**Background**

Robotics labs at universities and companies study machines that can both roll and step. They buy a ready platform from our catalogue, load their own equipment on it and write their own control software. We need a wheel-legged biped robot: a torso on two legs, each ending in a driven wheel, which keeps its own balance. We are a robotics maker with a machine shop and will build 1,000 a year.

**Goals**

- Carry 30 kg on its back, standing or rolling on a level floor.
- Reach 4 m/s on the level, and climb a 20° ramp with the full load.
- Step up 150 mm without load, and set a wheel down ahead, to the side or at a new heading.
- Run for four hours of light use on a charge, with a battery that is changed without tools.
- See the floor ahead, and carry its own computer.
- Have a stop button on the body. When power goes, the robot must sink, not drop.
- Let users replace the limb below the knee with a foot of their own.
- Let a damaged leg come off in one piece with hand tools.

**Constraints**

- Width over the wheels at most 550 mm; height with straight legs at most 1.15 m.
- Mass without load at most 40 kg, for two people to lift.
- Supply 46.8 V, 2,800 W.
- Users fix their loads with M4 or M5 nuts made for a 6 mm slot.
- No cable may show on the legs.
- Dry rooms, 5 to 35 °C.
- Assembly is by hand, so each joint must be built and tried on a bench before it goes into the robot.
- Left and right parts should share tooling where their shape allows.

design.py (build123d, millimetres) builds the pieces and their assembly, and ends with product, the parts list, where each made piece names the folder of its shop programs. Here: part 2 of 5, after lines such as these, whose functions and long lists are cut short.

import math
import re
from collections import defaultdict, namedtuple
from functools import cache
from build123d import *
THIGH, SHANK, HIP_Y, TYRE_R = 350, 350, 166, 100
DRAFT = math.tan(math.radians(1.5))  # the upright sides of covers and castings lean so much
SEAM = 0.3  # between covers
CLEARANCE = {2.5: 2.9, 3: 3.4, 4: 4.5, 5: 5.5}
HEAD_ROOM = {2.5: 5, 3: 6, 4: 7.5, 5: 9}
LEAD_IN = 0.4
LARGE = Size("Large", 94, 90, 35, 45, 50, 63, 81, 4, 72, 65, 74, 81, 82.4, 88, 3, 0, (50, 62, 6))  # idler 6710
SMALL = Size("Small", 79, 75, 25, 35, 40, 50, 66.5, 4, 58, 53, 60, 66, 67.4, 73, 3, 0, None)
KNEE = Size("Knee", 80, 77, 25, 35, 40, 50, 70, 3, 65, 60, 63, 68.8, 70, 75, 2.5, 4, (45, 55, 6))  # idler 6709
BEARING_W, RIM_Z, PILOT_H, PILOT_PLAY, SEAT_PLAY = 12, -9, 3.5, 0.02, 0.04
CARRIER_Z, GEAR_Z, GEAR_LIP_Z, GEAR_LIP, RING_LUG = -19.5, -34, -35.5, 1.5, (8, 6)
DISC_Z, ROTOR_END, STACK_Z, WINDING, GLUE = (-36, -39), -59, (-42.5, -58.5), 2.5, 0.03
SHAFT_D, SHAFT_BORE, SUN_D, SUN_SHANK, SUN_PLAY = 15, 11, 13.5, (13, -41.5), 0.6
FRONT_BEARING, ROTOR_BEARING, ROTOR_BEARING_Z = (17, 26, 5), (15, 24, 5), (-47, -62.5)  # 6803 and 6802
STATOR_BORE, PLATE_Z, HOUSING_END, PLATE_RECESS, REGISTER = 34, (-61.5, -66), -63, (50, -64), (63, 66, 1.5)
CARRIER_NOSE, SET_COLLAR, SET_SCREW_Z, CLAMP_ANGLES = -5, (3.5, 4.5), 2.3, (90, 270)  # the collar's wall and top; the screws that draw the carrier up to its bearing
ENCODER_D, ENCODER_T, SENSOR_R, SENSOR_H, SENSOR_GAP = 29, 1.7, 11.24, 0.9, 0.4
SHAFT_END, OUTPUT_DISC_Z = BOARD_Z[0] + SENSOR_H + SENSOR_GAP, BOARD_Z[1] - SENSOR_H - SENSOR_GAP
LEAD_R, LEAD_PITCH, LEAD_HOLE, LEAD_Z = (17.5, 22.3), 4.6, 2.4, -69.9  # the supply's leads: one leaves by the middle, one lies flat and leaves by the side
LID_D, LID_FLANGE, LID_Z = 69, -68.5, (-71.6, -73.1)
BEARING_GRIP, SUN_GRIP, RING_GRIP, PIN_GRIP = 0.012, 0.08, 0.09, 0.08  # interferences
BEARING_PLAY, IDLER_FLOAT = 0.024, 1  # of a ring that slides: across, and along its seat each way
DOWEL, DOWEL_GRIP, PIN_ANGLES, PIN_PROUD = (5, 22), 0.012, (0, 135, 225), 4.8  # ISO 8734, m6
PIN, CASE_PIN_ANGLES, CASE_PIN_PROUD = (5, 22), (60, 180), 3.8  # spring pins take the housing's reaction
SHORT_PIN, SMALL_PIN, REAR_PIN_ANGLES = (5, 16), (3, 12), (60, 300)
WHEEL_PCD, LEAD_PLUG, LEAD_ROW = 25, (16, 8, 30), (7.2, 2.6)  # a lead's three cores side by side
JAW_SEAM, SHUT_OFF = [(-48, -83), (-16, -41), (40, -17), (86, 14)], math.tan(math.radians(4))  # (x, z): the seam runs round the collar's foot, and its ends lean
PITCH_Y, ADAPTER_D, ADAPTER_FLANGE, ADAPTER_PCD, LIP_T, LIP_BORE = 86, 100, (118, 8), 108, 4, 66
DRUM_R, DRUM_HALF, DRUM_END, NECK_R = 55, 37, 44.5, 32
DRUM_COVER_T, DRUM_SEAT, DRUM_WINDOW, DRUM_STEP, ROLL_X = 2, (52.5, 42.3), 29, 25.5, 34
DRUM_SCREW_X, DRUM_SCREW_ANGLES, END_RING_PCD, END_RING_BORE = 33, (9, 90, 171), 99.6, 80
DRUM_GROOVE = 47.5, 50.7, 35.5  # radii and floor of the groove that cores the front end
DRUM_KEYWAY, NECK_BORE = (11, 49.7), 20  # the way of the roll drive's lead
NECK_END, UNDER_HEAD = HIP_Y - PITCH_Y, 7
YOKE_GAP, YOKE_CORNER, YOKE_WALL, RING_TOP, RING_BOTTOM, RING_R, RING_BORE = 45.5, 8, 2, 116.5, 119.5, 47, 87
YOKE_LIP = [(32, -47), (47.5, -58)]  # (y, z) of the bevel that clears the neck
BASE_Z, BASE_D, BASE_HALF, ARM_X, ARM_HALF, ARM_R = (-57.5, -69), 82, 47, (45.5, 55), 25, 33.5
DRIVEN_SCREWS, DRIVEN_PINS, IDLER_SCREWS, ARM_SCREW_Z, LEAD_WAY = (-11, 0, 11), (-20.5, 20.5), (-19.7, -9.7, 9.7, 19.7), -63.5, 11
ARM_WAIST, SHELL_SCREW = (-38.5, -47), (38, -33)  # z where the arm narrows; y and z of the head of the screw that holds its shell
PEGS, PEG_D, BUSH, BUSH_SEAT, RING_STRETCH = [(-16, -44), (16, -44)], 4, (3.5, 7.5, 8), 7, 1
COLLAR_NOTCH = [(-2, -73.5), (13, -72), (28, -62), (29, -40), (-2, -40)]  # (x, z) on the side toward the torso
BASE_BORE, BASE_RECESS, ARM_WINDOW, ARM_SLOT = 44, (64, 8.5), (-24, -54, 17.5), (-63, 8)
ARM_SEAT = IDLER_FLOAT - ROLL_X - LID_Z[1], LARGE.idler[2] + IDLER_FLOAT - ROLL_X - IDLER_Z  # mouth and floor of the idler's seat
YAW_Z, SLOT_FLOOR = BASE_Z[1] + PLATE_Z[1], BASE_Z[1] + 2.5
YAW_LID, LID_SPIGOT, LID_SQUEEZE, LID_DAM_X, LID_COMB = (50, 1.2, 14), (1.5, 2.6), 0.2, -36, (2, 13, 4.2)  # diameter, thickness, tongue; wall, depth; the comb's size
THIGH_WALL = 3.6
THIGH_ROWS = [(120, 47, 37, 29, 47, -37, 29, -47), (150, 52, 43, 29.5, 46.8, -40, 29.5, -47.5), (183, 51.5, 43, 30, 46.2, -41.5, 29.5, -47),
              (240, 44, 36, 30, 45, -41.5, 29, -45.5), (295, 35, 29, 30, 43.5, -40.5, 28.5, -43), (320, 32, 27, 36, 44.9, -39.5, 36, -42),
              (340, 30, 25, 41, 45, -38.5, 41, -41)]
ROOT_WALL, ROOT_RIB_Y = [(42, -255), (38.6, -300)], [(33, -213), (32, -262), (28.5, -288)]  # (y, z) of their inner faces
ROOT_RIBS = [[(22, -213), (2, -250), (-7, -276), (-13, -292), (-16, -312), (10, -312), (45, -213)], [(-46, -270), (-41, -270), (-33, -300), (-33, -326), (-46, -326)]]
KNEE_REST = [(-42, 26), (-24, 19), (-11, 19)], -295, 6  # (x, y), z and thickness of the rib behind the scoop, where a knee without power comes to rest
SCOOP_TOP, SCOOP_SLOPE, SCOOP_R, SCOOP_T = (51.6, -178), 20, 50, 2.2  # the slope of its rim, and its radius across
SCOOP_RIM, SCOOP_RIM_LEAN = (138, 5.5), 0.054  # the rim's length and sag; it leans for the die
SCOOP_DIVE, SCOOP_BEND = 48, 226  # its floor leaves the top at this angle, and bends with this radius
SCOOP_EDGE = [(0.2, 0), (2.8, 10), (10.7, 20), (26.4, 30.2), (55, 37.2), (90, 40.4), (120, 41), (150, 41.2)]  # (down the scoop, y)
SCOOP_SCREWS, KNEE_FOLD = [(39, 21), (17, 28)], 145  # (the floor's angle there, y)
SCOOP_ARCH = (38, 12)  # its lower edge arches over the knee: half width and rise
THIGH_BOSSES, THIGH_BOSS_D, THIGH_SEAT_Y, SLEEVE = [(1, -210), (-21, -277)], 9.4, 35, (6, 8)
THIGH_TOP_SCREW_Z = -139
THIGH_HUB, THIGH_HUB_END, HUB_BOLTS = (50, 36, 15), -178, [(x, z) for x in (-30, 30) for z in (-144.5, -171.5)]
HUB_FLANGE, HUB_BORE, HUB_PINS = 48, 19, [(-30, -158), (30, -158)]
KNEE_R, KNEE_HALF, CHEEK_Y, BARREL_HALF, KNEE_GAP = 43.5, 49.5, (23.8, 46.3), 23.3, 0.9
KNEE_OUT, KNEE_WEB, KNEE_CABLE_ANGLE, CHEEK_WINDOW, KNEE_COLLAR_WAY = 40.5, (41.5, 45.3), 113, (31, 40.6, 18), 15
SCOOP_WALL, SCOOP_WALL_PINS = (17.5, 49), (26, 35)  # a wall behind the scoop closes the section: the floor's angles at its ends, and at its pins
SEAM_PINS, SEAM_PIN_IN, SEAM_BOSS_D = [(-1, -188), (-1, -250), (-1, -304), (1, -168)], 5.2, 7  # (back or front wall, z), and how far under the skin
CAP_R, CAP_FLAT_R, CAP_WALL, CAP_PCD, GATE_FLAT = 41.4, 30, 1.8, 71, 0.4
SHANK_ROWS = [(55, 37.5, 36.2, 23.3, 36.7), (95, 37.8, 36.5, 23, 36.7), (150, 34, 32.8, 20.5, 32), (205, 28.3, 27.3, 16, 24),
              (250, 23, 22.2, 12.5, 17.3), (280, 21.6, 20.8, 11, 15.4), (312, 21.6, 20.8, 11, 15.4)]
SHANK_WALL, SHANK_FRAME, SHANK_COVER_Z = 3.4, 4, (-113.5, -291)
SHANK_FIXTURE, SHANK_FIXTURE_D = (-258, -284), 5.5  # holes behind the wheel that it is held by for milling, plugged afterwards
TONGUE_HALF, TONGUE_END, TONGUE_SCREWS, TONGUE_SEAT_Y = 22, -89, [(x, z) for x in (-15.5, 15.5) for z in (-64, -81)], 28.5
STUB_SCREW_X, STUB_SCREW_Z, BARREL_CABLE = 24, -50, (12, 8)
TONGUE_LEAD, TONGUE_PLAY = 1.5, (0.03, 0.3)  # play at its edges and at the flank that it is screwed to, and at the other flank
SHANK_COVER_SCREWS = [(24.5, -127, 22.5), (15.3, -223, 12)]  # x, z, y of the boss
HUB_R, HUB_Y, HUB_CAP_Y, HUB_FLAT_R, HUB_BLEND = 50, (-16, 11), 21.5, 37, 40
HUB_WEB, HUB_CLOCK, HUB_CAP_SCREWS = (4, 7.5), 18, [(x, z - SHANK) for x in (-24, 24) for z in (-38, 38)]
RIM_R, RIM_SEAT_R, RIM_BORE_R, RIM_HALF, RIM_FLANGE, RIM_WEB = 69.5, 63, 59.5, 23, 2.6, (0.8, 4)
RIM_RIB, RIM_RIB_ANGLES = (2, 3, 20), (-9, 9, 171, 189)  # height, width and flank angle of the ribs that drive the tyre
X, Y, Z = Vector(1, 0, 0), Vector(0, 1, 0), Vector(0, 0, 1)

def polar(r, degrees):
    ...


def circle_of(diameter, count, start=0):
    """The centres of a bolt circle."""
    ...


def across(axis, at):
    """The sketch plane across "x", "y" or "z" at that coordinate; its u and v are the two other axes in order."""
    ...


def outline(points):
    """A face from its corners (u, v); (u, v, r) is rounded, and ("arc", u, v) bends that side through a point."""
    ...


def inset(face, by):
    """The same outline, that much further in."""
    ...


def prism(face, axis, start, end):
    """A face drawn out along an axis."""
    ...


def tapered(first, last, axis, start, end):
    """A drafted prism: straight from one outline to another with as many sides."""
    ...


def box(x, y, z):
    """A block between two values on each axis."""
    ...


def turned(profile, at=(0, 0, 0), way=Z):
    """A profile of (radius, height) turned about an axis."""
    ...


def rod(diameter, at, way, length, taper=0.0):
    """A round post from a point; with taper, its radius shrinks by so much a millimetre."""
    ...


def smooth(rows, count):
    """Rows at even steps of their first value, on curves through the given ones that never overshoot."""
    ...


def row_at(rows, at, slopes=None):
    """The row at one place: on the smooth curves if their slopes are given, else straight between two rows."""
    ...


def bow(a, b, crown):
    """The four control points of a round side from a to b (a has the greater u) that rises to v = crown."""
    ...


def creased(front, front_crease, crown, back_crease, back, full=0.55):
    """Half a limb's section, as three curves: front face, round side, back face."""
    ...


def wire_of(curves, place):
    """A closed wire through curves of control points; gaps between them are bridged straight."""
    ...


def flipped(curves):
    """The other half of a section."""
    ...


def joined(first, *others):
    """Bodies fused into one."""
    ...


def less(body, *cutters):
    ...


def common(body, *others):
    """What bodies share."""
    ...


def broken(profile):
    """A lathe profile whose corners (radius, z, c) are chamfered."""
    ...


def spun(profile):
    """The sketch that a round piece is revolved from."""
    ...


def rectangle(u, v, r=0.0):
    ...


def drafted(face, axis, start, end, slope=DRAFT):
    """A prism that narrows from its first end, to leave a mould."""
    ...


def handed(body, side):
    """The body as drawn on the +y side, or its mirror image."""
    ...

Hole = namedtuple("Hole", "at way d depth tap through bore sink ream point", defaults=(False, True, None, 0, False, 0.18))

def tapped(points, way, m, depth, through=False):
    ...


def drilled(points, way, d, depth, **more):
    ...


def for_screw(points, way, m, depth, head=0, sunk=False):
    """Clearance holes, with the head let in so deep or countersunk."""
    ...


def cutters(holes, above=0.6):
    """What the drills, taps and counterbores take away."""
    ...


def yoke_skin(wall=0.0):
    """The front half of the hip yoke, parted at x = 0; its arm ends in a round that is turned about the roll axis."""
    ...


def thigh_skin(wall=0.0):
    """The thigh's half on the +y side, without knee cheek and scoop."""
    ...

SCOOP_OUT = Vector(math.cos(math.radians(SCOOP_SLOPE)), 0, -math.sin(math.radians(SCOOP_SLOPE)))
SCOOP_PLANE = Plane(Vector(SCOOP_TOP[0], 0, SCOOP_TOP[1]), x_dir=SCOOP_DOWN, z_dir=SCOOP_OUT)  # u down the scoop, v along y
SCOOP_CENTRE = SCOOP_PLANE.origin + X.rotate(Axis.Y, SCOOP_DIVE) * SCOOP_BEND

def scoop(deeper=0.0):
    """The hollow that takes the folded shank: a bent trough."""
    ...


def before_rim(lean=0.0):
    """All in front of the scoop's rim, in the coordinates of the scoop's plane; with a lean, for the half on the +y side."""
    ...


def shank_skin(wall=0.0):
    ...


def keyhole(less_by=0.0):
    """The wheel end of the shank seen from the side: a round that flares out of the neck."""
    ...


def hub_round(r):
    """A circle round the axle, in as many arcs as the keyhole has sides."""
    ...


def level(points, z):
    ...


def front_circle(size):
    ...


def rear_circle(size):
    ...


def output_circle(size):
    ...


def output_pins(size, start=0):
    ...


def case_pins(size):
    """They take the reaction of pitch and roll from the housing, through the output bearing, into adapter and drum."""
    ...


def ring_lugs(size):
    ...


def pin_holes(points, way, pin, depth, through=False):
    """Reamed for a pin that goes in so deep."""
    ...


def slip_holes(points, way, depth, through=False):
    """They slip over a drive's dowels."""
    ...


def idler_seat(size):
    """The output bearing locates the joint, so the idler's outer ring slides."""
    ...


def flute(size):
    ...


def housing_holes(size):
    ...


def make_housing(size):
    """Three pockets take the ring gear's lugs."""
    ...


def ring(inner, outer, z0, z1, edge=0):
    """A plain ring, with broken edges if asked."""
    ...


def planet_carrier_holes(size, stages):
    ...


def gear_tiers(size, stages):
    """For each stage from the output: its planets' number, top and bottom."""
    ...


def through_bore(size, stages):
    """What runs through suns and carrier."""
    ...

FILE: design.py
def make_planet_carrier(size, stages):
    """Bought: the output carrier with the planets of each stage. A set screw in its collar holds the tube or rod of the output encoder."""
    # The gears are plain discs that fill their room; teeth and ratio are those in the set's name
    planet, orbit, tiers, way = (size.ring_bore - SUN_D) / 2 - 0.4, (size.ring_bore + SUN_D) / 4, gear_tiers(size, stages), through_bore(size, stages)
    with BuildPart() as carrier:
        nose, bore, (wall, high) = CARRIER_NOSE if way else -3, way / 2 + 0.02, SET_COLLAR
        middle = [(bore, CARRIER_Z), (bore, high), (way / 2 + wall, high), (way / 2 + wall, nose)] if way else [(0, CARRIER_Z), (0, nose)]
        revolve(spun([*middle, (size.pilot / 2 - 0.01, nose), (size.pilot / 2 - 0.01, -BEARING_W), (size.race / 2 - 0.5, -BEARING_W), (size.race / 2 - 0.5, CARRIER_Z)]), Axis.Z)
        add(cutters(planet_carrier_holes(size, stages), 0.1), mode=Mode.SUBTRACT)
        for count, top, bottom in tiers:
            for x, y in circle_of(2 * orbit, count, 67.5):
                add([rod(5, (x, y, top + 0.6), -Z, 1), rod(planet, (x, y, top), -Z, top - bottom)])
        if way:
            (_, top, bottom), (_, below, _) = tiers
            add([ring(way + SUN_PLAY, SUN_D, bottom - 0.5, top), ring(way + SUN_PLAY, size.ring_bore - 8, below + 0.4, bottom - 0.3), ring(way + SUN_PLAY, way + 3, top - 1, CARRIER_Z)])
    return carrier.part


def make_sun(size, stages):
    """Bought with its gear set: the sun, whose knurled shank is pressed into the rotor shaft."""
    top, shank, way = gear_tiers(size, stages)[-1][1], (SUN_SHANK[0] + SUN_GRIP) / 2, through_bore(size, stages)
    bore = (way + SUN_PLAY) / 2 if way else 0
    with BuildPart() as sun:
        revolve(spun([(bore, top), (SUN_D / 2, top), (SUN_D / 2, DISC_Z[0]), (shank, DISC_Z[0]), (shank, SUN_SHANK[1]), (bore, SUN_SHANK[1])]), Axis.Z)
    return sun.part


def make_rotor_encoder_disc():
    """Bought; its collar lies on the rear bearing's inner ring, which sets the sensor's gap."""
    with BuildPart() as part:
        z, bore, back = ROTOR_BEARING_Z[1], SHAFT_D / 2 + GLUE, SHAFT_END + ENCODER_T
        revolve(spun([(bore, z), (8.7, z), (8.7, back), (ENCODER_D / 2, back), (ENCODER_D / 2, SHAFT_END), (bore, SHAFT_END)]), Axis.Z)
    return part.part


def make_output_encoder_disc(bore):
    """Bought, and glued to the end of its tube or rod. That is slid in until the disc lies on a shim over the sensor, and locked by the carrier's set screw."""
    return ring(bore + 0.04, ENCODER_D, OUTPUT_DISC_Z - ENCODER_T, OUTPUT_DISC_Z)


def make_ring_gear(size):
    """Bought with its gear set: three lugs take its torque, and its thrust plate keeps the grease from the motor."""
    top = -BEARING_W - 0.2
    with BuildPart() as gear:
        add([ring(size.ring_bore - 2, size.ring + RING_GRIP, GEAR_Z, top, 0.4), *(rod(RING_LUG[0], p, -Z, RING_LUG[1]) for p in level(ring_lugs(size), top))])
        add(rod(size.ring_bore, (0, 0, GEAR_Z), Z, -GEAR_Z), mode=Mode.SUBTRACT)
        add(ring(SUN_D + 0.4, size.ring - 2 * GEAR_LIP - 0.4, GEAR_Z - 1, GEAR_Z))
    return gear.part


def make_spring_pin(pin):
    """Bought, and drawn a little over its hole's size, without its slot."""
    d, length = pin
    return ring(0.6 * d, d + PIN_GRIP, 0, length, 0.08 * d)


def make_dowel():
    d, length = DOWEL
    with BuildPart() as dowel:
        Cylinder((d + DOWEL_GRIP) / 2, length, align=(Align.CENTER, Align.CENTER, Align.MIN))
        chamfer(dowel.edges().filter_by(GeomType.CIRCLE), LEAD_IN)
    return dowel.part


# ---------------------------------------------------------------- hip
def round_x(points, x):
    """Points of a bolt circle on a plane across x."""
    return [(x, y, z) for y, z in points]


def round_y(points, y, z=0.0):
    """Points (x, z) on a plane across y."""
    return [(a, y, b + z) for a, b in points]


def drum_cover_points(r):
    return [Hole(Vector(x, -polar(r, a)[1], polar(r, a)[0]), Vector(0, polar(1, a)[1], -polar(1, a)[0]), 0, 0) for x in (-DRUM_SCREW_X, DRUM_SCREW_X) for a in DRUM_SCREW_ANGLES]


def drum_holes():
    seat, end = DRUM_SEAT
    ring_screws = circle_of(END_RING_PCD, 3, 30)
    return {"neck": for_screw(round_y(output_circle(LARGE), NECK_END), -Y, 4, UNDER_HEAD) + slip_holes(round_y(output_pins(LARGE), NECK_END), -Y, UNDER_HEAD, True),
            "front": (for_screw(round_x(front_circle(LARGE), ROLL_X + LIP_T), -X, 4, LIP_T) + pin_holes(round_x(case_pins(LARGE), ROLL_X + LIP_T), -X, PIN, LIP_T, True)
                      + tapped(round_x(ring_screws, end), -X, 2.5, 5)),
            "rear": tapped(round_x([(y, -z) for y, z in ring_screws], -end), X, 2.5, 5),
            "cover": [h._replace(d=2.5, depth=8 if h.at.X > 0 else 6, tap=True) for h in drum_cover_points(DRUM_R - DRUM_COVER_T)]}


@cache
def drum_casting():
    """(outside, core, slides): the core reaches through the window into the neck; a slide cores each end, and the rear one passes through the core."""
    (seat, end), bed, stock = DRUM_SEAT, DRUM_R - DRUM_COVER_T, 0.6
    barrel = lambda r: turned([(0, -end), (seat - 0.1, -end), (seat, -DRUM_HALF), (r, -DRUM_HALF), (r, DRUM_HALF), (seat, DRUM_HALF), (seat - 0.1, end), (0, end)], way=X)
    neck = turned([(0, 30), (NECK_R + 0.5, 30), (NECK_R - 0.4, NECK_END - 1), (30, NECK_END - 1), (30, NECK_END + stock), (LARGE.pilot / 2 + 0.8, NECK_END + stock),
                   (LARGE.pilot / 2 + 0.6, NECK_END + PILOT_H), (0, NECK_END + PILOT_H)], way=Y)
    lug = drafted(rectangle((NECK_R - 2, NECK_R + 2), (-2.5, 2.5), 1), "y", 50, 62)
    inner_half = common(rod(2 * DRUM_R, (-DRUM_HALF, 0, 0), X, 2 * DRUM_HALF), box((-50, 50), (0, 60), (-60, 60)))
    outside = joined(barrel(bed), inner_half, neck, lug)
    window = tapered(rectangle((-DRUM_WINDOW - 1, DRUM_WINDOW + 1), (-60, 60)), rectangle((-DRUM_WINDOW, DRUM_WINDOW), (-60, 60)), "y", -60, 0)
    trough = common(rod(2 * DRUM_R - 8, (-30, 0, 0), X, 60), drafted(rectangle((-DRUM_WINDOW, DRUM_WINDOW), (-60, 60)), "y", 0, 60))
    floor = NECK_END - UNDER_HEAD
    pocket = turned([(0, -60), (29.8, -60), (28.3, floor), (13.5, floor), (13, NECK_END), (NECK_BORE / 2 + 0.1, NECK_END), (NECK_BORE / 2, NECK_END + PILOT_H + 1), (0, NECK_END + PILOT_H + 1)], way=Y)
    core = joined(window, trough, pocket)
    lip = ROLL_X - stock
    front = turned([(0, lip), (LIP_BORE / 2, lip), (LIP_BORE / 2 + 0.08, ROLL_X + LIP_T), (45.6, ROLL_X + LIP_T), (45.7, end), (45.7, 90), (0, 90)], way=X)
    inner, outer, floor = DRUM_GROOVE
    groove = turned([(inner + 0.2, floor), (outer - 0.2, floor), (outer, end + 1), (inner, end + 1)], way=X)
    front = joined(front, less(groove, *(rod(6.4, p, X, 10, 0.02) for p in round_x(circle_of(END_RING_PCD, 3, 30), floor - 1))), rod(2 * outer + 1, (end, 0, 0), X, 2))
    rear = turned([(0, lip), (LARGE.bearing / 2 - 0.7, lip), (LARGE.bearing / 2 - 0.45, 20), (LARGE.od / 2 - 0.95, -20), (LARGE.od / 2 - 0.45, -end), (LARGE.od / 2 - 0.45, -90), (0, -90)], way=X)
    wide, crown = DRUM_KEYWAY
    keyway = drafted(rectangle((40, crown + 0.3), (-wide / 2, wide / 2), 1.5), "x", -end - 1, 2 - DRUM_WINDOW)
    return outside, core, (front, joined(rear, keyway))


def drum_bores():
    """What is bored and faced after casting."""
    seat, way = LARGE.bearing / 2 + PILOT_PLAY, LARGE.od / 2 + SEAT_PLAY
    pilot, top = LARGE.pilot / 2 - PILOT_PLAY, NECK_END + PILOT_H
    return [turned([(0, ROLL_X), (seat, ROLL_X), (seat, DRUM_STEP), (way, DRUM_STEP), (way, -DRUM_SEAT[1] + LEAD_IN), (way + LEAD_IN + 1, -DRUM_SEAT[1] - 1), (0, -DRUM_SEAT[1] - 1)], way=X),
            turned([(pilot, NECK_END), (33, NECK_END), (33, top + 1), (pilot - LEAD_IN - 1, top + 1), (pilot, top - LEAD_IN)], way=Y)]


def make_drum():
    outside, core, slides = drum_casting()
    with BuildPart() as drum:
        add(outside)
        add(core, mode=Mode.SUBTRACT)
        add(list(slides), mode=Mode.SUBTRACT)
        add(drum_bores(), mode=Mode.SUBTRACT)
        add(cutters(sum(drum_holes().values(), [])), mode=Mode.SUBTRACT)
    return drum.part


def drum_cover_moulding():
    half = drafted(rectangle((0.1 - DRUM_HALF, DRUM_HALF - 0.1), (-60, 60)), "y", -SEAM, -60, 0.01)
    return common(rod(2 * DRUM_R, (-40, 0, 0), X, 80), half), rod(2 * (DRUM_R - DRUM_COVER_T), (-45, 0, 0), X, 90)


def drum_cover_holes():
    return [h._replace(d=CLEARANCE[2.5], depth=DRUM_COVER_T, sink=5.8) for h in drum_cover_points(DRUM_R)]


def moulded(outside, core, holes=(), slides=()):
    """A moulding: what its cavity forms, less its core and slides, and the holes that are drilled afterwards."""
    with BuildPart() as piece:
        add(outside, clean=False)
        for tool in (core, *slides):
            add(tool, mode=Mode.SUBTRACT, clean=False)
        if holes:
            add(cutters(holes), mode=Mode.SUBTRACT, clean=False)
    return piece.part


def make_drum_cover():
    return moulded(*drum_cover_moulding(), drum_cover_holes())


def end_ring_holes():
    return for_screw(round_x(circle_of(END_RING_PCD, 3, 30), DRUM_END), -X, 2.5, DRUM_END - DRUM_SEAT[1], sunk=True)


def end_ring_moulding():
    (seat, end), foot = DRUM_SEAT, DRUM_HALF + 0.2
    outside = turned([(END_RING_BORE / 2, foot), (DRUM_R, foot), (DRUM_R - 0.08, end - 1.6), (DRUM_R - 2.1, DRUM_END), (END_RING_BORE / 2 + 0.6, DRUM_END), (END_RING_BORE / 2, end)], way=X)
    return less(outside, *cutters(end_ring_holes())), rod(2 * seat + 0.5, (foot - 1, 0, 0), X, end - foot + 1, DRAFT)


def make_end_ring():
    return moulded(*end_ring_moulding())


def yoke_base_holes():
    top, bottom = BASE_Z
    return {"top": for_screw(level(rear_circle(SMALL), top), -Z, 3, top - bottom, 5),
            "ends": (tapped([(BASE_HALF, y, ARM_SCREW_Z) for y in DRIVEN_SCREWS], -X, 5, 8.8) + tapped([(-BASE_HALF, y, ARM_SCREW_Z) for y in IDLER_SCREWS], X, 5, 8.8)
                     + pin_holes([(BASE_HALF, y, ARM_SCREW_Z) for y in DRIVEN_PINS], -X, SHORT_PIN, SHORT_PIN[1] / 2))}


def make_yoke_base():
    """Carries the yaw drive, whose board lies in its underside."""
    (top, bottom), seat = BASE_Z, REGISTER[1] / 2
    with BuildPart() as base:
        with BuildSketch(Plane.XY.offset(bottom)) as plan:
            Circle(BASE_D / 2)
            Rectangle(2 * BASE_HALF, 2 * ARM_HALF)
            fillet([v for v in plan.vertices() if abs(abs(v.Y) - ARM_HALF) < 0.01 and abs(v.X) < BASE_HALF - 1], 7)
        extrude(amount=top - bottom)
        add([rod(BASE_BORE, (0, 0, bottom), Z, top - bottom), rod(BASE_RECESS[0], (0, 0, bottom), Z, BASE_RECESS[1])], mode=Mode.SUBTRACT)
        revolve(spun([(0, bottom), (seat + LEAD_IN, bottom), (seat, bottom + LEAD_IN), (seat, bottom + REGISTER[2] + 0.5), (0, bottom + REGISTER[2] + 0.5)]), Axis.Z, mode=Mode.SUBTRACT)
        add(box((-BASE_HALF - 1, -10), (-LEAD_WAY / 2, LEAD_WAY / 2), (SLOT_FLOOR, top + 1)), mode=Mode.SUBTRACT)
        add(cutters(sum(yoke_base_holes().values(), [])), mode=Mode.SUBTRACT)
    return base.part

def yaw_lid_moulding():
    """It plugs the base's bore, drawn at its free size. A dam shuts the slot round the lead that comes in; a comb grips the one that goes down the tube, so that its solder joints aren't wrung."""
    (d, thick, tongue), (wall, deep), (comb, wide, high), seat = YAW_LID, LID_SPIGOT, LID_COMB, BASE_Z[0]
    root, tip, r = -math.sqrt(d * d - tongue * tongue) / 2, 0.5 - ARM_X[0], BASE_BORE / 2 + LID_SQUEEZE
    plan = outline([(tip, tongue / 2), (tip, -tongue / 2), (root, -tongue / 2), ("arc", d / 2, 0), (root, tongue / 2)])
    spigot = turned([(r - wall, seat), (r, seat), (r - 0.05, seat - deep + LEAD_IN), (r - LEAD_IN, seat - deep), (r - wall + 0.05, seat - deep)])
    hanging = lambda x, long, broad, foot: drafted(rectangle((x - long / 2, x + long / 2), (-broad / 2, broad / 2)), "z", seat, foot, 0.012)
    notch = lambda x, broad, top: drafted(rectangle((x - 3, x + 3), (-broad / 2 - 0.05, broad / 2 + 0.05)), "z", SLOT_FLOOR - 1, top, 0.012)
    dam = less(hanging(LID_DAM_X, comb, LEAD_WAY + 2 * LID_SQUEEZE, SLOT_FLOOR), notch(LID_DAM_X, LEAD_ROW[0], SLOT_FLOOR + LEAD_ROW[1]))
    fingers = less(hanging(-LEAD_R[0] / 2, comb, wide, seat - high), notch(-LEAD_R[0] / 2, LEAD_ROW[0] - 0.1, seat))
    return joined(drafted(plan, "z", seat + thick, seat), spigot, dam, fingers), box((-60, 40), (-40, 40), (seat + thick, seat + 5))


def make_yaw_lid():
    return moulded(*yaw_lid_moulding())


def arm_holes(driven):
    inner, outer = ARM_X
    holes = {"base": for_screw([(outer, y, ARM_SCREW_Z) for y in (DRIVEN_SCREWS if driven else IDLER_SCREWS)], -X, 5, outer - BASE_HALF, 3.5),
             "bushes": drilled(round_x(PEGS, outer), -X, BUSH_SEAT, outer - inner),
             "shell": [h for way in (-1, 1) for h in tapped([(sum(ARM_X) / 2, way * ARM_R, SHELL_SCREW[1])], -way * Y, 3, 12.5)]}
    if driven:
        holes["drive"] = for_screw(round_x(output_circle(LARGE), outer), -X, 4, outer - ROLL_X, outer - ROLL_X - UNDER_HEAD)
        holes["drive pins"] = slip_holes(round_x(output_pins(LARGE, 90), ROLL_X), X, PIN_PROUD)
        holes["base pins"] = pin_holes([(outer, y, ARM_SCREW_Z) for y in DRIVEN_PINS], -X, SHORT_PIN, outer - BASE_HALF, True)
    return holes


def make_yoke_arm(driven):
    """The front arm is bolted to the roll output; the rear one, drawn on the same side, holds the idler and leads the cables."""
    (inner, outer), foot = ARM_X, BASE_Z[1] - 0.5
    with BuildPart() as arm:
        with BuildSketch(Plane.YZ.offset(inner)):
            edge = [(ARM_R, 0), (ARM_R, ARM_WAIST[0], 3), (ARM_HALF, ARM_WAIST[1], 7), (ARM_HALF, foot, 3)]
            add(outline([*edge, *((-y, *rest) for y, *rest in edge[::-1]), ("arc", 0, ARM_R)]))
        extrude(amount=outer - inner)
        add(box((inner - 1, BASE_HALF), (-30, 30), (foot - 1, BASE_Z[0])), mode=Mode.SUBTRACT)
        if driven:
            pilot = LARGE.pilot / 2 - PILOT_PLAY
            add(turned(broken([(0, ROLL_X - PILOT_H), (pilot, ROLL_X - PILOT_H, LEAD_IN), (pilot, ROLL_X), (30, ROLL_X), (30, inner), (0, inner)]), way=X))
            add(rod(28, (0, 0, 0), X, outer + 1), mode=Mode.SUBTRACT)
        else:
            (mouth, floor), seat, (top, bottom, wide) = ARM_SEAT, idler_seat(LARGE) / 2, ARM_WINDOW
            add(rod(2 * ARM_R, (mouth, 0, 0), X, inner - mouth))
            add(turned([(0, mouth), (seat + LEAD_IN, mouth), (seat, mouth + LEAD_IN), (seat, floor), (seat - 2, floor), (seat - 2, outer), (0, outer)], way=X), mode=Mode.SUBTRACT)
            with BuildSketch(Plane.YZ.offset(inner)):
                add(rectangle((-wide / 2, wide / 2), (bottom - 1, top), 3.2))
                SlotCenterPoint((0, (bottom + ARM_SLOT[0]) / 2), (0, ARM_SLOT[0]), ARM_SLOT[1])
            extrude(amount=outer - inner, mode=Mode.SUBTRACT)
        add(cutters(sum(arm_holes(driven).values(), [])), mode=Mode.SUBTRACT)
    return arm.part


@cache
def yoke_shell_moulding(inward):
    """(outside, core): an open arm with two pegs and a screw's pad, the bevels beside the drum, a lip for the red ring, and a notch that passes the hip's collar."""
    (y0, z0), (y1, z1) = YOKE_LIP
    above = lambda depth, start: drafted(rectangle((-70, 70), (-depth, 70)), "x", start, 80, 0.011)
    lip = common(rod(RING_BORE + 0.06, (0, 0, -RING_BOTTOM), Z, 4), above(RING_BOTTOM, 0))
    bevels = []
    for side in (-1, 1):
        band = lambda up, t: outline([(side * (y0 - up), z0 + 1.5 * up), (side * (y1 + 3), z1 - 2.1 + up), (side * (y1 + 3), z1 - 2.1 - t), (side * (y0 - 0.2 - up), z0 - t + 0.8)])
        bevels.append(tapered(band(-0.4, 2.4), band(0.6, 3.4), "x", -2, 70))
    pegs = [turned([(0, 47), (PEG_D / 2 - 0.6, 47), (PEG_D / 2 - 0.06, 48), (PEG_D / 2 + 0.06, ARM_X[1]), (PEG_D / 2 + 0.5, ARM_X[1] + 1), (PEG_D / 2 + 0.7, 66), (0, 66)], (0, y, z), X) for y, z in PEGS]
    foot = lambda grow: rectangle(sorted((inward * (ARM_R + 0.15 - grow / 4), inward * 50)), (SHELL_SCREW[1] - 4 - grow, SHELL_SCREW[1] + 4 + grow))
    pad = tapered(foot(0), foot(0.4), "x", YOKE_GAP - 1, 70)
    room = less(yoke_skin(YOKE_WALL), prism(outline([(-5, -130), (80, -130), (80, 3 - RING_TOP), (-5, 1.8 - RING_TOP)]), "y", -60, 60), *bevels, *pegs, pad)
    notch = drafted(outline([(-60, 60), (-60, z1 - 8.6), (1.5 - y0, z0 + 1.4), (y0 - 1.5, z0 + 1.4), (60, z1 - 8.6), (60, 60)]), "x", -2, YOKE_GAP, 0.012)
    notch = notch.fillet(YOKE_CORNER, [e for e in notch.edges().group_by(Axis.X)[-1] if e.center().Z < z0 + 3])
    collar = prism(outline(COLLAR_NOTCH), "y", inward * 25, inward * 58)
    return joined(common(yoke_skin(), above(RING_TOP - 0.05, -1)), lip), joined(room, notch, collar, rod(SMALL.od + 0.6, (0, 0, -RING_BOTTOM - 1), Z, 8))


def yoke_shell_holes(inward, above=1.8):
    """On the side toward the torso, which faces down when the hip is rolled out; the skin slants there, so that the countersink starts above the head."""
    y, z = SHELL_SCREW
    return drilled([(sum(ARM_X) / 2, inward * (y + above), z)], -inward * Y, CLEARANCE[3], y + above - ARM_R, sink=2.24 * 3 + 2 * above)


def make_yoke_shell(inward):
    return moulded(*yoke_shell_moulding(inward), yoke_shell_holes(inward))


def make_bush():
    """Bought, and drawn at its free size: the peg and the arm squeeze its wall by a quarter."""
    return ring(*BUSH[:2], 0, BUSH[2])


def red_ring_moulding():
    """An elastic band that holds the shells' lips together; it is rolled off to free them. Its bore is drawn unstretched."""
    outside = turned(broken([(0, -RING_TOP), (RING_R - 0.05, -RING_TOP, 0.3), (RING_R, -RING_BOTTOM), (0, -RING_BOTTOM)]))
    return outside, rod(RING_BORE - RING_STRETCH + 0.2, (0, 0, -RING_BOTTOM - 1), Z, 5, DRAFT)


def make_red_ring():
    return moulded(*red_ring_moulding())


# ---------------------------------------------------------------- thigh
KNEE_IDLER_Y = KNEE.longer - KNEE_OUT - LID_Z[1] + IDLER_FLOAT  # the mouth of its seat, which runs through the cheek


def thigh_hub_holes():
    round_d, half_x, half_y = THIGH_HUB
    return {"drive": for_screw(level(output_circle(SMALL), THIGH_HUB_END), Z, 4, YAW_Z - THIGH_HUB_END, YAW_Z - UNDER_HEAD - THIGH_HUB_END),
            "drive pins": slip_holes(level(output_pins(SMALL, 180), YAW_Z), -Z, PIN_PROUD),
            "bolts": for_screw(round_y(HUB_BOLTS, half_y), -Y, 5, 2 * half_y), "pins": pin_holes(round_y(HUB_PINS, half_y), -Y, SHORT_PIN, 2 * half_y, True),
            "shell": [h for way in (-1, 1) for h in tapped([(0, way * round_d / 2, THIGH_TOP_SCREW_Z)], -way * Y, 3, 7)] + tapped([(-half_x, 0, THIGH_TOP_SCREW_Z)], X, 3, 6)}


def make_thigh_hub():
    """Sits on the yaw output; both halves of the thigh are pinned to its lugs, and the outer one is bolted to them."""
    (round_d, half_x, half_y), pilot = THIGH_HUB, SMALL.pilot / 2 - PILOT_PLAY
    with BuildPart() as hub:
        with BuildSketch(Plane.XY.offset(THIGH_HUB_END)) as plan:
            Circle(round_d / 2)
            RectangleRounded(2 * half_x, 2 * half_y, 1)
            fillet([v for v in plan.vertices() if abs(abs(v.Y) - half_y) < 0.01 and abs(v.X) < 25], 6.5)
        extrude(amount=YAW_Z - 1 - THIGH_HUB_END)
        revolve(spun(broken([(0, YAW_Z - 1), (HUB_FLANGE / 2, YAW_Z - 1), (HUB_FLANGE / 2, YAW_Z), (pilot, YAW_Z), (pilot, YAW_Z + PILOT_H, LEAD_IN), (0, YAW_Z + PILOT_H)])), Axis.Z)
        add(rod(HUB_BORE, (0, 0, THIGH_HUB_END), Z, YAW_Z + PILOT_H - THIGH_HUB_END), mode=Mode.SUBTRACT)
        add(cutters(sum(thigh_hub_holes().values(), [])), mode=Mode.SUBTRACT)
    return hub.part


def on_scoop(angle, y, deeper=0.0):
    """A point of the scoop's face, or so much behind it, and the way into the face."""
    inward = -X.rotate(Axis.Y, angle)
    way = (inward * math.sqrt(SCOOP_R ** 2 - y * y) + Y * y) / SCOOP_R
    return SCOOP_CENTRE + inward * (SCOOP_BEND - SCOOP_R) + way * (SCOOP_R + deeper), way


def at_knee(profile):
    return turned(profile, (0, 0, -THIGH), Y)


def cap_points(y):
    return round_y(circle_of(CAP_PCD, 3, 90), y, -THIGH)


def behind_scoop(angle, deeper):
    """(x, z) so far behind the middle of the scoop's back."""
    p, _ = on_scoop(angle, 0, SCOOP_T + deeper)
    return p.X, p.Z


SEAM_POINTS = [*((row_at(THIGH_ROWS, -z)[1 if way > 0 else -1] - way * SEAM_PIN_IN, z) for way, z in SEAM_PINS), *(behind_scoop(angle, SEAM_BOSS_D / 2 + 1) for angle in SCOOP_WALL_PINS)]


def gusset(edge, z, thick):
    """A level rib from the thigh's side down to an edge of (x, y)."""
    rib = drafted(rectangle((-60, 60), (z - thick / 2, z + thick / 2)), "y", 50, 0, 0.012)
    return common(rib, prism(outline([*edge, (edge[-1][0], 50), (edge[0][0], 50)]), "z", z - thick, z + thick))


def closing_wall():
    """It backs the scoop, from the front wall to the lower boss."""
    (low, high), middle = SCOOP_WALL, sum(SCOOP_WALL) / 2
    arc = lambda first, last, deeper: [behind_scoop(first, deeper), ("arc", *behind_scoop(middle, deeper)), behind_scoop(last, deeper)]
    section = lambda half: outline(arc(low, high, 2.6 - half) + arc(high, low, 2.6 + half))
    return tapered(section(2.2), section(1.55), "y", 50, -2)


def thigh_holes(inner):
    """By the side from which they are made."""
    holes = {"outside": tapped(cap_points(KNEE_WEB[1]), -Y, 2.5, KNEE_WEB[1] - KNEE_WEB[0], True),
             "scoop": [Hole(*on_scoop(*p, SCOOP_T), 2.5, 5, True, False) for p in SCOOP_SCREWS],
             "inside": (drilled(round_y(THIGH_BOSSES, 0), Y, SLEEVE[0] + 0.1 * inner, SLEEVE[1] / 2 + 0.5, through=False, ream=not inner)
                        + pin_holes(round_y(SEAM_POINTS, 0), Y, SMALL_PIN, SMALL_PIN[1] / 2))}
    if inner:
        holes["inside"] += pin_holes(round_y(HUB_PINS, THIGH_HUB[2] + SEAM), Y, SHORT_PIN, SHORT_PIN[1] / 2)
        holes["bolts"] = for_screw(round_y(THIGH_BOSSES, 47), -Y, 4, 47, 47 - THIGH_SEAT_Y)
        holes["top"] = for_screw([(0, 46.7, THIGH_TOP_SCREW_Z)], -Y, 3, 22, sunk=True)
    else:
        holes["bolts"] = tapped(round_y(THIGH_BOSSES, 0), Y, 4, 12) + tapped(round_y(HUB_BOLTS, THIGH_HUB[2]), Y, 5, 11.2)
        holes["bolts"] += pin_holes(round_y(HUB_PINS, THIGH_HUB[2]), Y, SHORT_PIN, SHORT_PIN[1] / 2)
        holes["inside"] += slip_holes(round_y(output_pins(KNEE, -90), KNEE_OUT, -THIGH), Y, KNEE_WEB[1] - KNEE_OUT, True)
        holes["drive"] = for_screw(round_y(output_circle(KNEE), KNEE_WEB[1], -THIGH), -Y, 4, KNEE_WEB[1] - KNEE_OUT, KNEE_WEB[1] - KNEE_OUT - 3)
    return holes


def thigh_back_screw():
    """It lies in the parting line, half in each casting."""
    return for_screw([(0.3 + row_at(THIGH_ROWS, -THIGH_TOP_SCREW_Z)[-1], 0, THIGH_TOP_SCREW_Z)], X, 3, 12, sunk=True)


def thigh_root():
    """What the outer half's core leaves standing above the cheek."""
    above = lambda marks: prism(outline([*marks, (marks[-1][0], -335), (52, -335), (52, marks[0][1])]), "x", -60, 60)
    return [above(ROOT_WALL), *(common(drafted(outline(rib), "y", 50, 20, 0.02), above(ROOT_RIB_Y)) for rib in ROOT_RIBS)]


@cache
def thigh_casting(inner):
    """(outside, core) of the half on the +y side, with stock on the faces that are machined."""
    (foot, top), (web, seat), stock = CHEEK_Y, KNEE_WEB, 0.6
    ahead = before_rim(SCOOP_RIM_LEAN).moved(SCOOP_PLANE.location)
    cheek = at_knee([(0, foot - 2), (KNEE_R + 0.1, foot - 2), (KNEE_R - 0.4, top), (CAP_R + 0.4, top), (CAP_R + 0.3, seat), (0, seat)])
    outside = joined(less(thigh_skin(), ahead), cheek)

    post = lambda d, x, z, y: rod(d, (x, y, z), Y, 50 - y, -0.012)
    kept = [at_knee([(0, foot - 1), (KNEE_R - 0.6, foot - 1), (KNEE_R - 0.1, 50), (0, 50)]), *(post(THIGH_BOSS_D, x, z, -2) for x, z in THIGH_BOSSES),
            tapered(rectangle((-50, -THIGH_HUB[1] - 0.3), (THIGH_TOP_SCREW_Z - 3, THIGH_TOP_SCREW_Z + 3)), rectangle((-50, -THIGH_HUB[1] + 0.1), (THIGH_TOP_SCREW_Z - 3.4, THIGH_TOP_SCREW_Z + 3.4)), "y", -2, 30)]
    kept[-1] = kept[-1].moved(Pos(-0.3, 0, 0))
    kept += [post(7, 0, THIGH_TOP_SCREW_Z, THIGH_HUB[0] / 2 + 0.1)] if inner else [post(9.4, x, z, THIGH_HUB[2] - stock) for x, z in HUB_BOLTS + HUB_PINS]
    kept += [] if inner else [drafted(rectangle((x - 2.3, x + 2.3), (HUB_BOLTS[1][1], HUB_BOLTS[0][1])), "y", 50, THIGH_HUB[2] + 0.5) for x, _ in HUB_PINS]
    if inner:  # posts for the hub's pins, each with a rib to the front or back wall
        kept += [body for x, z in HUB_PINS for body in (post(9.4, x, z, THIGH_HUB[2] + SEAM), gusset([(x, 16), (1.25 * x, 16), (1.7 * x, 1)], z, 8))]
    kept += [*(post(SEAM_BOSS_D, x, z, -2) for x, z in SEAM_POINTS), closing_wall()]
    x, z = THIGH_BOSSES[1]  # a web joins this boss to the pad of the scoop's lower screw
    pads = [drafted(rectangle((-46, -28), (-335, -317)), "y", 50, 20), gusset([(x, 6), (x + 11, 25.5)], z - 1.5, 7), *([] if inner else [*thigh_root(), gusset(*KNEE_REST)])]
    for angle, y in SCOOP_SCREWS:
        place = Pos(on_scoop(angle, y, SCOOP_T)[0] - Y * y) * Rot(0, angle, 0)
        pads.append(tapered(rectangle((-7.3, 30), (-3.3, 3.3)), rectangle((-7.9, 30), (-3.9, 3.9)), "y", y - 3.2, 50).moved(place))
    hollow = common(scoop(SCOOP_T), box((-60, 70), (-1, 60), (-340, -160)))
    room = less(less(joined(less(thigh_skin(THIGH_WALL), *pads), hollow), ahead.moved(Pos(SCOOP_OUT * 0.4))), *kept)
    slot = at_knee([(0, -1), (KNEE_R + KNEE_GAP + 0.5, -1), (KNEE_R + KNEE_GAP, foot), (0, foot)])
    heel = drafted(rectangle((-52, 0), (-THIGH - 10, 32 - THIGH)), "y", -1, foot, SHUT_OFF)
    if inner:
        way, mouth, (near, far, wide) = KNEE.idler[1] / 2 - stock, KNEE_IDLER_Y, CHEEK_WINDOW
        bore = at_knee([(0, 20), (40.8, 20), (40.3, web), (near + 0.1, web), (near, mouth), (way, mouth), (way - 0.25, seat + 1), (0, seat + 1)])
        turn = Pos(0, 0, -THIGH) * Rot(0, -KNEE_CABLE_ANGLE, 0)
        window = common(drafted(rectangle((near, far + 1), (-wide / 2 - 0.7, wide / 2 + 0.7), 2), "y", 20, seat + 1).moved(turn), at_knee([(0, 20), (far + 0.3, 20), (far - 0.2, seat + 1), (0, seat + 1)]))
        roof = at_knee([(0, 20), (far + 8, 20), (far + 8, 32), (far - 1, 41), (0, 41)])
        ways = [window, common(drafted(rectangle((far - 3, far + 7.5), (-LEAD_WAY / 2, LEAD_WAY / 2), 1), "y", 20, web).moved(turn), roof)]
        outside = less(outside, drafted(rectangle((way - 4, near + 3), (-5.2, 5.2)), "y", 50, seat - 1).moved(turn))
    else:
        pilot = KNEE.pilot / 2 + stock
        bore, ways = at_knee([(0, 20), (40.8, 20), (40.3, web), (24.2, web), (24, KNEE_OUT - stock), (pilot + 0.1, KNEE_OUT - stock), (pilot, KNEE_OUT - PILOT_H),
                              (KNEE_COLLAR_WAY / 2, KNEE_OUT - PILOT_H), (KNEE_COLLAR_WAY / 2 - 0.2, seat + 1), (0, seat + 1)]), []
    return outside, joined(room, slot, heel, bore, *ways, *cutters(thigh_back_screw(), 1))


def thigh_bores(inner):
    if inner:
        seat, mouth = idler_seat(KNEE) / 2, KNEE_IDLER_Y
        return [at_knee([(0, mouth - 1), (seat + LEAD_IN + 1, mouth - 1), (seat, mouth + LEAD_IN), (seat, KNEE_WEB[1] + 1), (0, KNEE_WEB[1] + 1)])]
    pilot, tip = KNEE.pilot / 2 - PILOT_PLAY, KNEE_OUT - PILOT_H
    return [at_knee([(pilot, KNEE_OUT), (26, KNEE_OUT), (26, tip - 1), (pilot - LEAD_IN - 1, tip - 1), (pilot, tip + LEAD_IN)]),
            *(rod(12, (x, THIGH_HUB[2], z), -Y, 2) for x, z in HUB_BOLTS + HUB_PINS)]


@cache
def thigh_half(inner):
    outside, core = thigh_casting(inner)
    with BuildPart() as half:
        add(outside, clean=False)
        add(core, mode=Mode.SUBTRACT, clean=False)
        add(thigh_bores(inner), mode=Mode.SUBTRACT, clean=False)
        for holes in thigh_holes(inner).values():
            add(cutters(holes, 1.5), mode=Mode.SUBTRACT, clean=False)
    return half.part


def make_thigh(inner, side):
    """One of the four halves: the outer one takes the knee's torque, the inner one its idler. Pins across the seam make the two twist as one."""
    with BuildPart() as half:
        add(handed(thigh_half(inner), side), clean=False)
    return half.part


def make_sleeve():
    return ring(4.3, SLEEVE[0] + 0.03, 0, SLEEVE[1])


def scoop_holes():
    """In the coordinates of the scoop's own plane."""
    local, marks = SCOOP_PLANE.to_local_coords, [on_scoop(angle, side * y, 0.1) for angle, y in SCOOP_SCREWS for side in (-1, 1)]
    return [Hole(local(p), local(p + way) - local(p), CLEARANCE[2.5], SCOOP_T - 0.1, sink=5.6) for p, way in marks]


@cache
def scoop_moulding():
    def plan(height, narrow):
        edge = [(u + narrow, way * v * (1 - narrow / 40), height) for way, half in ((-1, SCOOP_EDGE[:0:-1]), (1, SCOOP_EDGE)) for u, v in half]
        return Wire([Edge.make_spline([Vector(p) for p in edge]), Edge.make_line(edge[-1], edge[0])])
    r, (half, rise) = KNEE_R + KNEE_GAP, SCOOP_ARCH
    knee = at_knee([(0, 45), (r, 45), (r, half), ("arc", r + rise, 0), (r, -half), (r, -45), (0, -45)])
    outside = common(SCOOP_PLANE.to_local_coords(scoop(SCOOP_T - 0.12)), Solid.make_loft([plan(4, 0), plan(-36, 0.6)], ruled=True))
    return less(outside, before_rim()), SCOOP_PLANE.to_local_coords(joined(scoop(), knee))


def make_scoop():
    return moulded(*scoop_moulding(), scoop_holes())


def knee_cap_holes():
    return for_screw(round_y(circle_of(CAP_PCD, 3, 90), KNEE_WEB[1] + 2), -Y, 2.5, 2, sunk=True)


def knee_cap_moulding():
    foot = KNEE_WEB[1]
    outside = turned([(0, foot), (CAP_R, foot), (CAP_R, foot + 1.2), (CAP_FLAT_R, KNEE_HALF), (0, KNEE_HALF)], way=Y)
    room = turned([(0, foot - 1), (CAP_R - 2, foot - 1), (CAP_R - 2.4, foot + 0.1), (CAP_FLAT_R - 0.3, KNEE_HALF - CAP_WALL), (0, KNEE_HALF - CAP_WALL)], way=Y)
    holes = knee_cap_holes()
    gate_flat = box((-10, 10), (foot - 1, KNEE_HALF), (-CAP_R - 1, GATE_FLAT - CAP_R))  # keeps the gate's stub off the thigh
    return less(outside, gate_flat, *cutters(holes, 0.01), *(rod(5.62, h.at, Y, 3) for h in holes)), less(room, *(rod(7.6, h.at - Y * 4, Y, 8) for h in holes))


def make_knee_cap():
    return moulded(*knee_cap_moulding())


# ---------------------------------------------------------------- shank
SHANK_TOP = -SHANK_ROWS[0][0]
KNEE_DRIVE = Plane((0, -KNEE_OUT, 0), x_dir=-Z, z_dir=-Y).location  # the drive's place in the barrel


def barrel_holes():
    front = SHANK_ROWS[0][1]
    stub = [(x, STUB_SCREW_Z) for x in (-STUB_SCREW_X, STUB_SCREW_X)]
    return {"tongue": tapped(round_y(TONGUE_SCREWS, BARREL_HALF), -Y, 5, 14),
            "flanks": [h for way in (-1, 1) for h in tapped(round_y(stub, way * BARREL_HALF), -way * Y, 2.5, 6)],
            "fixture": [Hole(Vector(way * front, 0, STUB_SCREW_Z), -way * X, 2.5, 7, True, False, sink=5.6) for way in (-1, 1)],
            "cable": drilled([(0, BARREL_CABLE[1], TONGUE_END)], Z, BARREL_CABLE[0], -TONGUE_END - KNEE.od / 2 - 2.5, through=False, point=0.3)}


def barrel_drive_holes():
    return [h._replace(at=(KNEE_DRIVE * Pos(h.at)).position, way=Y * -h.way.Z) for h in housing_holes(KNEE)]


def barrel_outline():
    """Seen along the knee's axis: a round, the stub, and the tongue with a relief at each side of its root."""
    front = SHANK_ROWS[0][1]
    with BuildSketch() as plan:
        Circle(KNEE_R - 0.2)
        add(rectangle((-front, front), (SHANK_TOP, 0)))
        fillet([v for v in plan.vertices() if -30 < v.Y < -10], 40)
        add(outline([(-TONGUE_HALF, SHANK_TOP), (-TONGUE_HALF, TONGUE_END, 2), (TONGUE_HALF, TONGUE_END, 2), (TONGUE_HALF, SHANK_TOP)]))
        with Locations([(way * (TONGUE_HALF + 4.4), SHANK_TOP - 4.4) for way in (-1, 1)]):
            Circle(6.4, mode=Mode.SUBTRACT)
    return plan.face()


def make_knee_barrel():
    """The knee drive's housing; its tongue takes the shank, or another lower limb."""
    front, edge = SHANK_ROWS[0][1], barrel_outline()
    with BuildPart() as barrel:
        with BuildSketch(across("y", BARREL_HALF)):
            add(edge)
            Circle(KNEE.od / 2 - 0.5, mode=Mode.SUBTRACT)
        extrude(amount=2 * BARREL_HALF)
        for way in (-1, 1):
            lead = [(way * (BARREL_HALF - TONGUE_LEAD), TONGUE_END), (way * BARREL_HALF, TONGUE_END + TONGUE_LEAD), (way * BARREL_HALF, TONGUE_END)]
            add(prism(outline(lead), "x", -front, front), mode=Mode.SUBTRACT)
        add(make_housing(KNEE).moved(KNEE_DRIVE))
        add([*cutters(sum(barrel_holes().values(), [])), flute(KNEE).moved(KNEE_DRIVE)], mode=Mode.SUBTRACT)
    return barrel.part


def flank_holes():
    return for_screw(round_y([(x, STUB_SCREW_Z) for x in (-STUB_SCREW_X, STUB_SCREW_X)], 29.3), -Y, 2.5, 6, sunk=True)


def knee_flank_moulding():
    """The barrel's flank, which carries the shank's round side up to the cheek."""
    _, _, x, y, half = SHANK_ROWS[0]
    def segment(wall):
        side = bow((x - 2.2 * wall, y - bool(wall)), (2.2 * wall - x, y - bool(wall)), half - wall)
        body = Solid.extrude(Face(wire_of([side], lambda u, v: (u, v, SHANK_TOP))), Z * 32)
        seam = prism(outline([(y - 2, SHANK_TOP + 0.15 + wall), (half + 1, SHANK_TOP + 0.45 + wall), (half + 1, 0), (y - 2, 0)]), "x", 1.5 - x + wall, x - 1.5 - wall)
        return less(common(body, seam), rod(2 * (KNEE_R + 0.6 + wall), (0, y - 2, 0), Y, 20, -DRAFT))
    holes = flank_holes()
    return less(segment(0), *cutters(holes, 0.01), *(rod(5.62, h.at, Y, 6, -DRAFT) for h in holes)), less(segment(1.7), *(rod(6.4, h.at - Y * 8, Y, 16, -DRAFT) for h in holes))


def make_knee_flank():
    return moulded(*knee_flank_moulding())


def shank_holes():
    cover = [(way * x, y, z) for x, z, y in SHANK_COVER_SCREWS for way in (-1, 1)]
    return {"tongue": for_screw(round_y(TONGUE_SCREWS, 37), -Y, 5, 37 - BARREL_HALF, 37 - TONGUE_SEAT_Y), "cover": tapped(cover, -Y, 3, 7.5),
            "drive": for_screw(round_y(circle_of(LARGE.rear_pcd, 6, HUB_CLOCK), HUB_WEB[1], -SHANK), -Y, 3, HUB_WEB[1] - HUB_WEB[0]),
            "cap": tapped(round_y(HUB_CAP_SCREWS, HUB_Y[1]), -Y, 3, HUB_Y[1] - HUB_WEB[0], True)}

def shank_opening(grow, top, bottom, floor):
    """The channel under the shank's cover: drafted walls from above, and a floor that follows the outer side."""
    wires = []
    for depth, _, x, y, half in smooth(SHANK_ROWS, 16)[2:]:
        edge = lambda at: x - SHANK_FRAME + grow + 0.018 * (at - y)
        low = SHANK_WALL - 0.6 - y
        side = [(u, -v) for u, v in bow((edge(low), -low), (-edge(low), -low), half - SHANK_WALL)]
        wires.append(wire_of([side, [(-edge(45), 45), (edge(45), 45)]], lambda u, v: (u, v, -depth)))
    half = row_at(SHANK_ROWS, -top)[2]
    ends = outline([(-half - 9, bottom), (half + 9, bottom), (half + 9, top - 13), (half - 12, top, 10), (12 - half, top, 10), (-half - 9, top - 13)])
    return common(Solid.make_loft(wires), tapered(inset(ends, -grow + 0.018 * (25 - floor)), inset(ends, -grow - 0.3), "y", floor, 42))


@cache
def shank_casting():
    """(outside, core, slide): parted at y = 0, open toward +y, with the socket cored by a slide."""
    (outer, inner), (web, top), stock = HUB_Y, HUB_WEB, 0.6
    hub = [tapered(keyhole(), keyhole(0.3), "y", 0, inner), tapered(keyhole(), keyhole(0.3), "y", 0, -inner), tapered(keyhole(0.3), hub_round(HUB_R - 0.6), "y", -inner, outer)]
    limb = less(shank_skin(), box((-40, 40), (inner - 0.2, 40), (-330, SHANK_COVER_Z[1])))
    seat = turned([(0, outer - 1), (LARGE.od / 2 - 0.5, outer - 1), (LARGE.od / 2 - 1, web - stock), (0, web - stock)], (0, 0, -SHANK), Y)
    outside = less(joined(limb, joined(*hub)), seat)

    bosses = [rod(7, (way * x, y, z), -Y, 60, -0.012) for x, z, y in SHANK_COVER_SCREWS for way in (-1, 1)]
    ribs = [drafted(rectangle(sorted((way * x, way * 45)), (z - 2.4, z + 2.4)), "y", -38, y - 1, 0.012) for x, z, y in SHANK_COVER_SCREWS for way in (-1, 1)]
    channel = less(shank_opening(0, SHANK_COVER_Z[0], HUB_R + 0.5 - SHANK, -40), *bosses, *ribs)
    tray = less(tapered(keyhole(2.9), keyhole(2.6), "y", top, inner + 6), *(rod(7.4, p, -Y, 12, -DRAFT) for p in round_y(HUB_CAP_SCREWS, inner + 7)))
    lead = drafted(rectangle((25, 44), (-LEAD_WAY / 2 - 0.2, LEAD_WAY / 2 + 0.2), 2), "y", top + 0.5, web - 1.6).moved(Pos(0, 0, -SHANK) * Rot(0, -90 - HUB_CLOCK, 0))
    core = joined(channel, tray, lead, rod(REGISTER[1] + 1, (0, web - 1.6, -SHANK), Y, 8, -DRAFT), *(rod(SHANK_FIXTURE_D, (0, -19, z), Y, 14) for z in SHANK_FIXTURE))

    sections = []
    for depth, wall in ((-SHANK_TOP, 3), (-SHANK_COVER_Z[0] + 4, 3.6)):
        _, front, x, y, half = row_at(SHANK_ROWS, depth)
        c = creased(front - wall, (x - wall, y - 0.6 * wall), half - wall, (wall - x, y - 0.6 * wall), wall - front)
        sections.append(wire_of(c + flipped(c), lambda u, v: (u, v, -depth)))
    pad = BARREL_HALF - 1
    grooved = [(-6.1, 45), (-6.1, pad), (-1.1, pad), (-1.1, pad + 2.6), (1.1, pad + 2.6), (1.1, pad), (6.1, pad), (6.1, 45)]
    pads = [face for x, _ in TONGUE_SCREWS[::2] for face in (outline([(x + u, v) for u, v in grooved]), rectangle((x - 3, x + 3), (-45, -pad)))]
    pads += [rectangle(sorted((way * (TONGUE_HALF - 1), way * 45)), (-3, 3)) for way in (-1, 1)]
    slide = less(Solid.make_loft(sections, ruled=True), *(drafted(p, "z", SHANK_COVER_Z[0] - 5, SHANK_TOP + 1, 0.012) for p in pads))
    return outside, core, (slide,)


def socket_outline():
    """The faces of the socket's pads, seen from above."""
    x, y, far = TONGUE_HALF + TONGUE_PLAY[0], BARREL_HALF + TONGUE_PLAY[0], -BARREL_HALF - TONGUE_PLAY[1]
    return outline([(x + 5.5, y, 5.4), (-x - 5.5, y, 5.4), (-x - 5.5, 5), (-x, 5), (-x, -5), (-x - 5.5, -5), (-x - 5.5, far, 5.4), (x + 5.5, far, 5.4), (x + 5.5, -5), (x, -5), (x, 5), (x + 5.5, 5)])


def make_shank():
    outside, core, slides = shank_casting()
    seat = LARGE.od / 2 + SEAT_PLAY
    with BuildPart() as shank:
        add(outside, clean=False)
        add(core, mode=Mode.SUBTRACT, clean=False)
        add(slides[0], mode=Mode.SUBTRACT, clean=False)
        add([turned([(0, HUB_Y[0] - 1), (seat + LEAD_IN + 1, HUB_Y[0] - 1), (seat, HUB_Y[0] + LEAD_IN), (seat, HUB_WEB[0]), (0, HUB_WEB[0])], (0, 0, -SHANK), Y),
             prism(socket_outline(), "z", TONGUE_END - 1, SHANK_TOP + 1)], mode=Mode.SUBTRACT, clean=False)
        add(cutters(sum(shank_holes().values(), [])), mode=Mode.SUBTRACT, clean=False)
    return shank.part


def make_blanking_plug():
    """Bought, and drawn at its free size."""
    return turned(broken([(0, 0), (SHANK_FIXTURE_D / 2 + 0.2, 0), (SHANK_FIXTURE_D / 2 + 0.2, -4, 0.5), (0, -4)]))


def screw_well(at, way, floor=1.8, m=3):
    """What a cavity's pin leaves for a cap screw whose boss ends at that point: a clearance hole and a well for the head."""
    r, well = CLEARANCE[m] / 2, HEAD_ROOM[m] / 2
    return turned([(0, -0.5), (r, -0.5), (r, floor), (well, floor), (well + 0.5, floor + 45), (0, floor + 45)], at, way)


def boss(at, way, d=9.2):
    """The boss round such a well."""
    return rod(d, at, way, 45, -0.012)


@cache
def shank_cover_moulding():
    feet = [h.at for h in shank_holes()["cover"]]
    patch = common(shank_skin(), shank_opening(-SEAM, SHANK_COVER_Z[0], SHANK_COVER_Z[1], 3))
    room = joined(shank_skin(2), box((-50, 50), (-5, 8), (-300, -100)))
    return less(patch, *(screw_well(p, Y) for p in feet)), less(room, *(boss(p, Y, 8.6) for p in feet))


def make_shank_cover():
    return moulded(*shank_cover_moulding())


@cache
def wheel_cap_moulding():
    foot, top, wall = HUB_Y[1], SHANK_COVER_Z[1] - SEAM, 1.8
    below = box((-60, 60), (foot, 30), (-420, top))
    crown = joined(prism(keyhole(0.35), "y", foot - 1, foot + 1), tapered(keyhole(0.35), hub_round(HUB_FLAT_R), "y", foot + 1, HUB_CAP_Y))
    outside = common(joined(crown, common(shank_skin(0.1), box((-19, 19), (5, 30), (-311, -280)))), below)
    room = joined(tapered(keyhole(1.9), hub_round(HUB_FLAT_R - 0.7), "y", foot - 0.4, HUB_CAP_Y - wall), common(shank_skin(2), box((-15, 15), (foot - 0.3, 30), (-310, -280))))
    feet = round_y(HUB_CAP_SCREWS, foot)
    return less(outside, *(screw_well(p, Y, 1.4) for p in feet)), less(room, *(rod(8.4, Vector(p) - Y, Y, 12, -DRAFT) for p in feet))


def make_wheel_cap():
    return moulded(*wheel_cap_moulding())


# ---------------------------------------------------------------- wheel: z = 0 is the drive's output face
def rim_rib(angle, z, foot):
    """A rib across the rim's seat, or the groove for it in the tyre's bore; it starts so far inside the seat."""
    high, wide, lean = RIM_RIB
    top, base = (RIM_SEAT_R + high, wide / 2), (RIM_SEAT_R - foot, wide / 2 + (high + foot) * math.tan(math.radians(lean)))
    return prism(outline([top, base, (base[0], -base[1]), (top[0], -top[1])]), "z", *z).rotate(Axis.Z, angle)
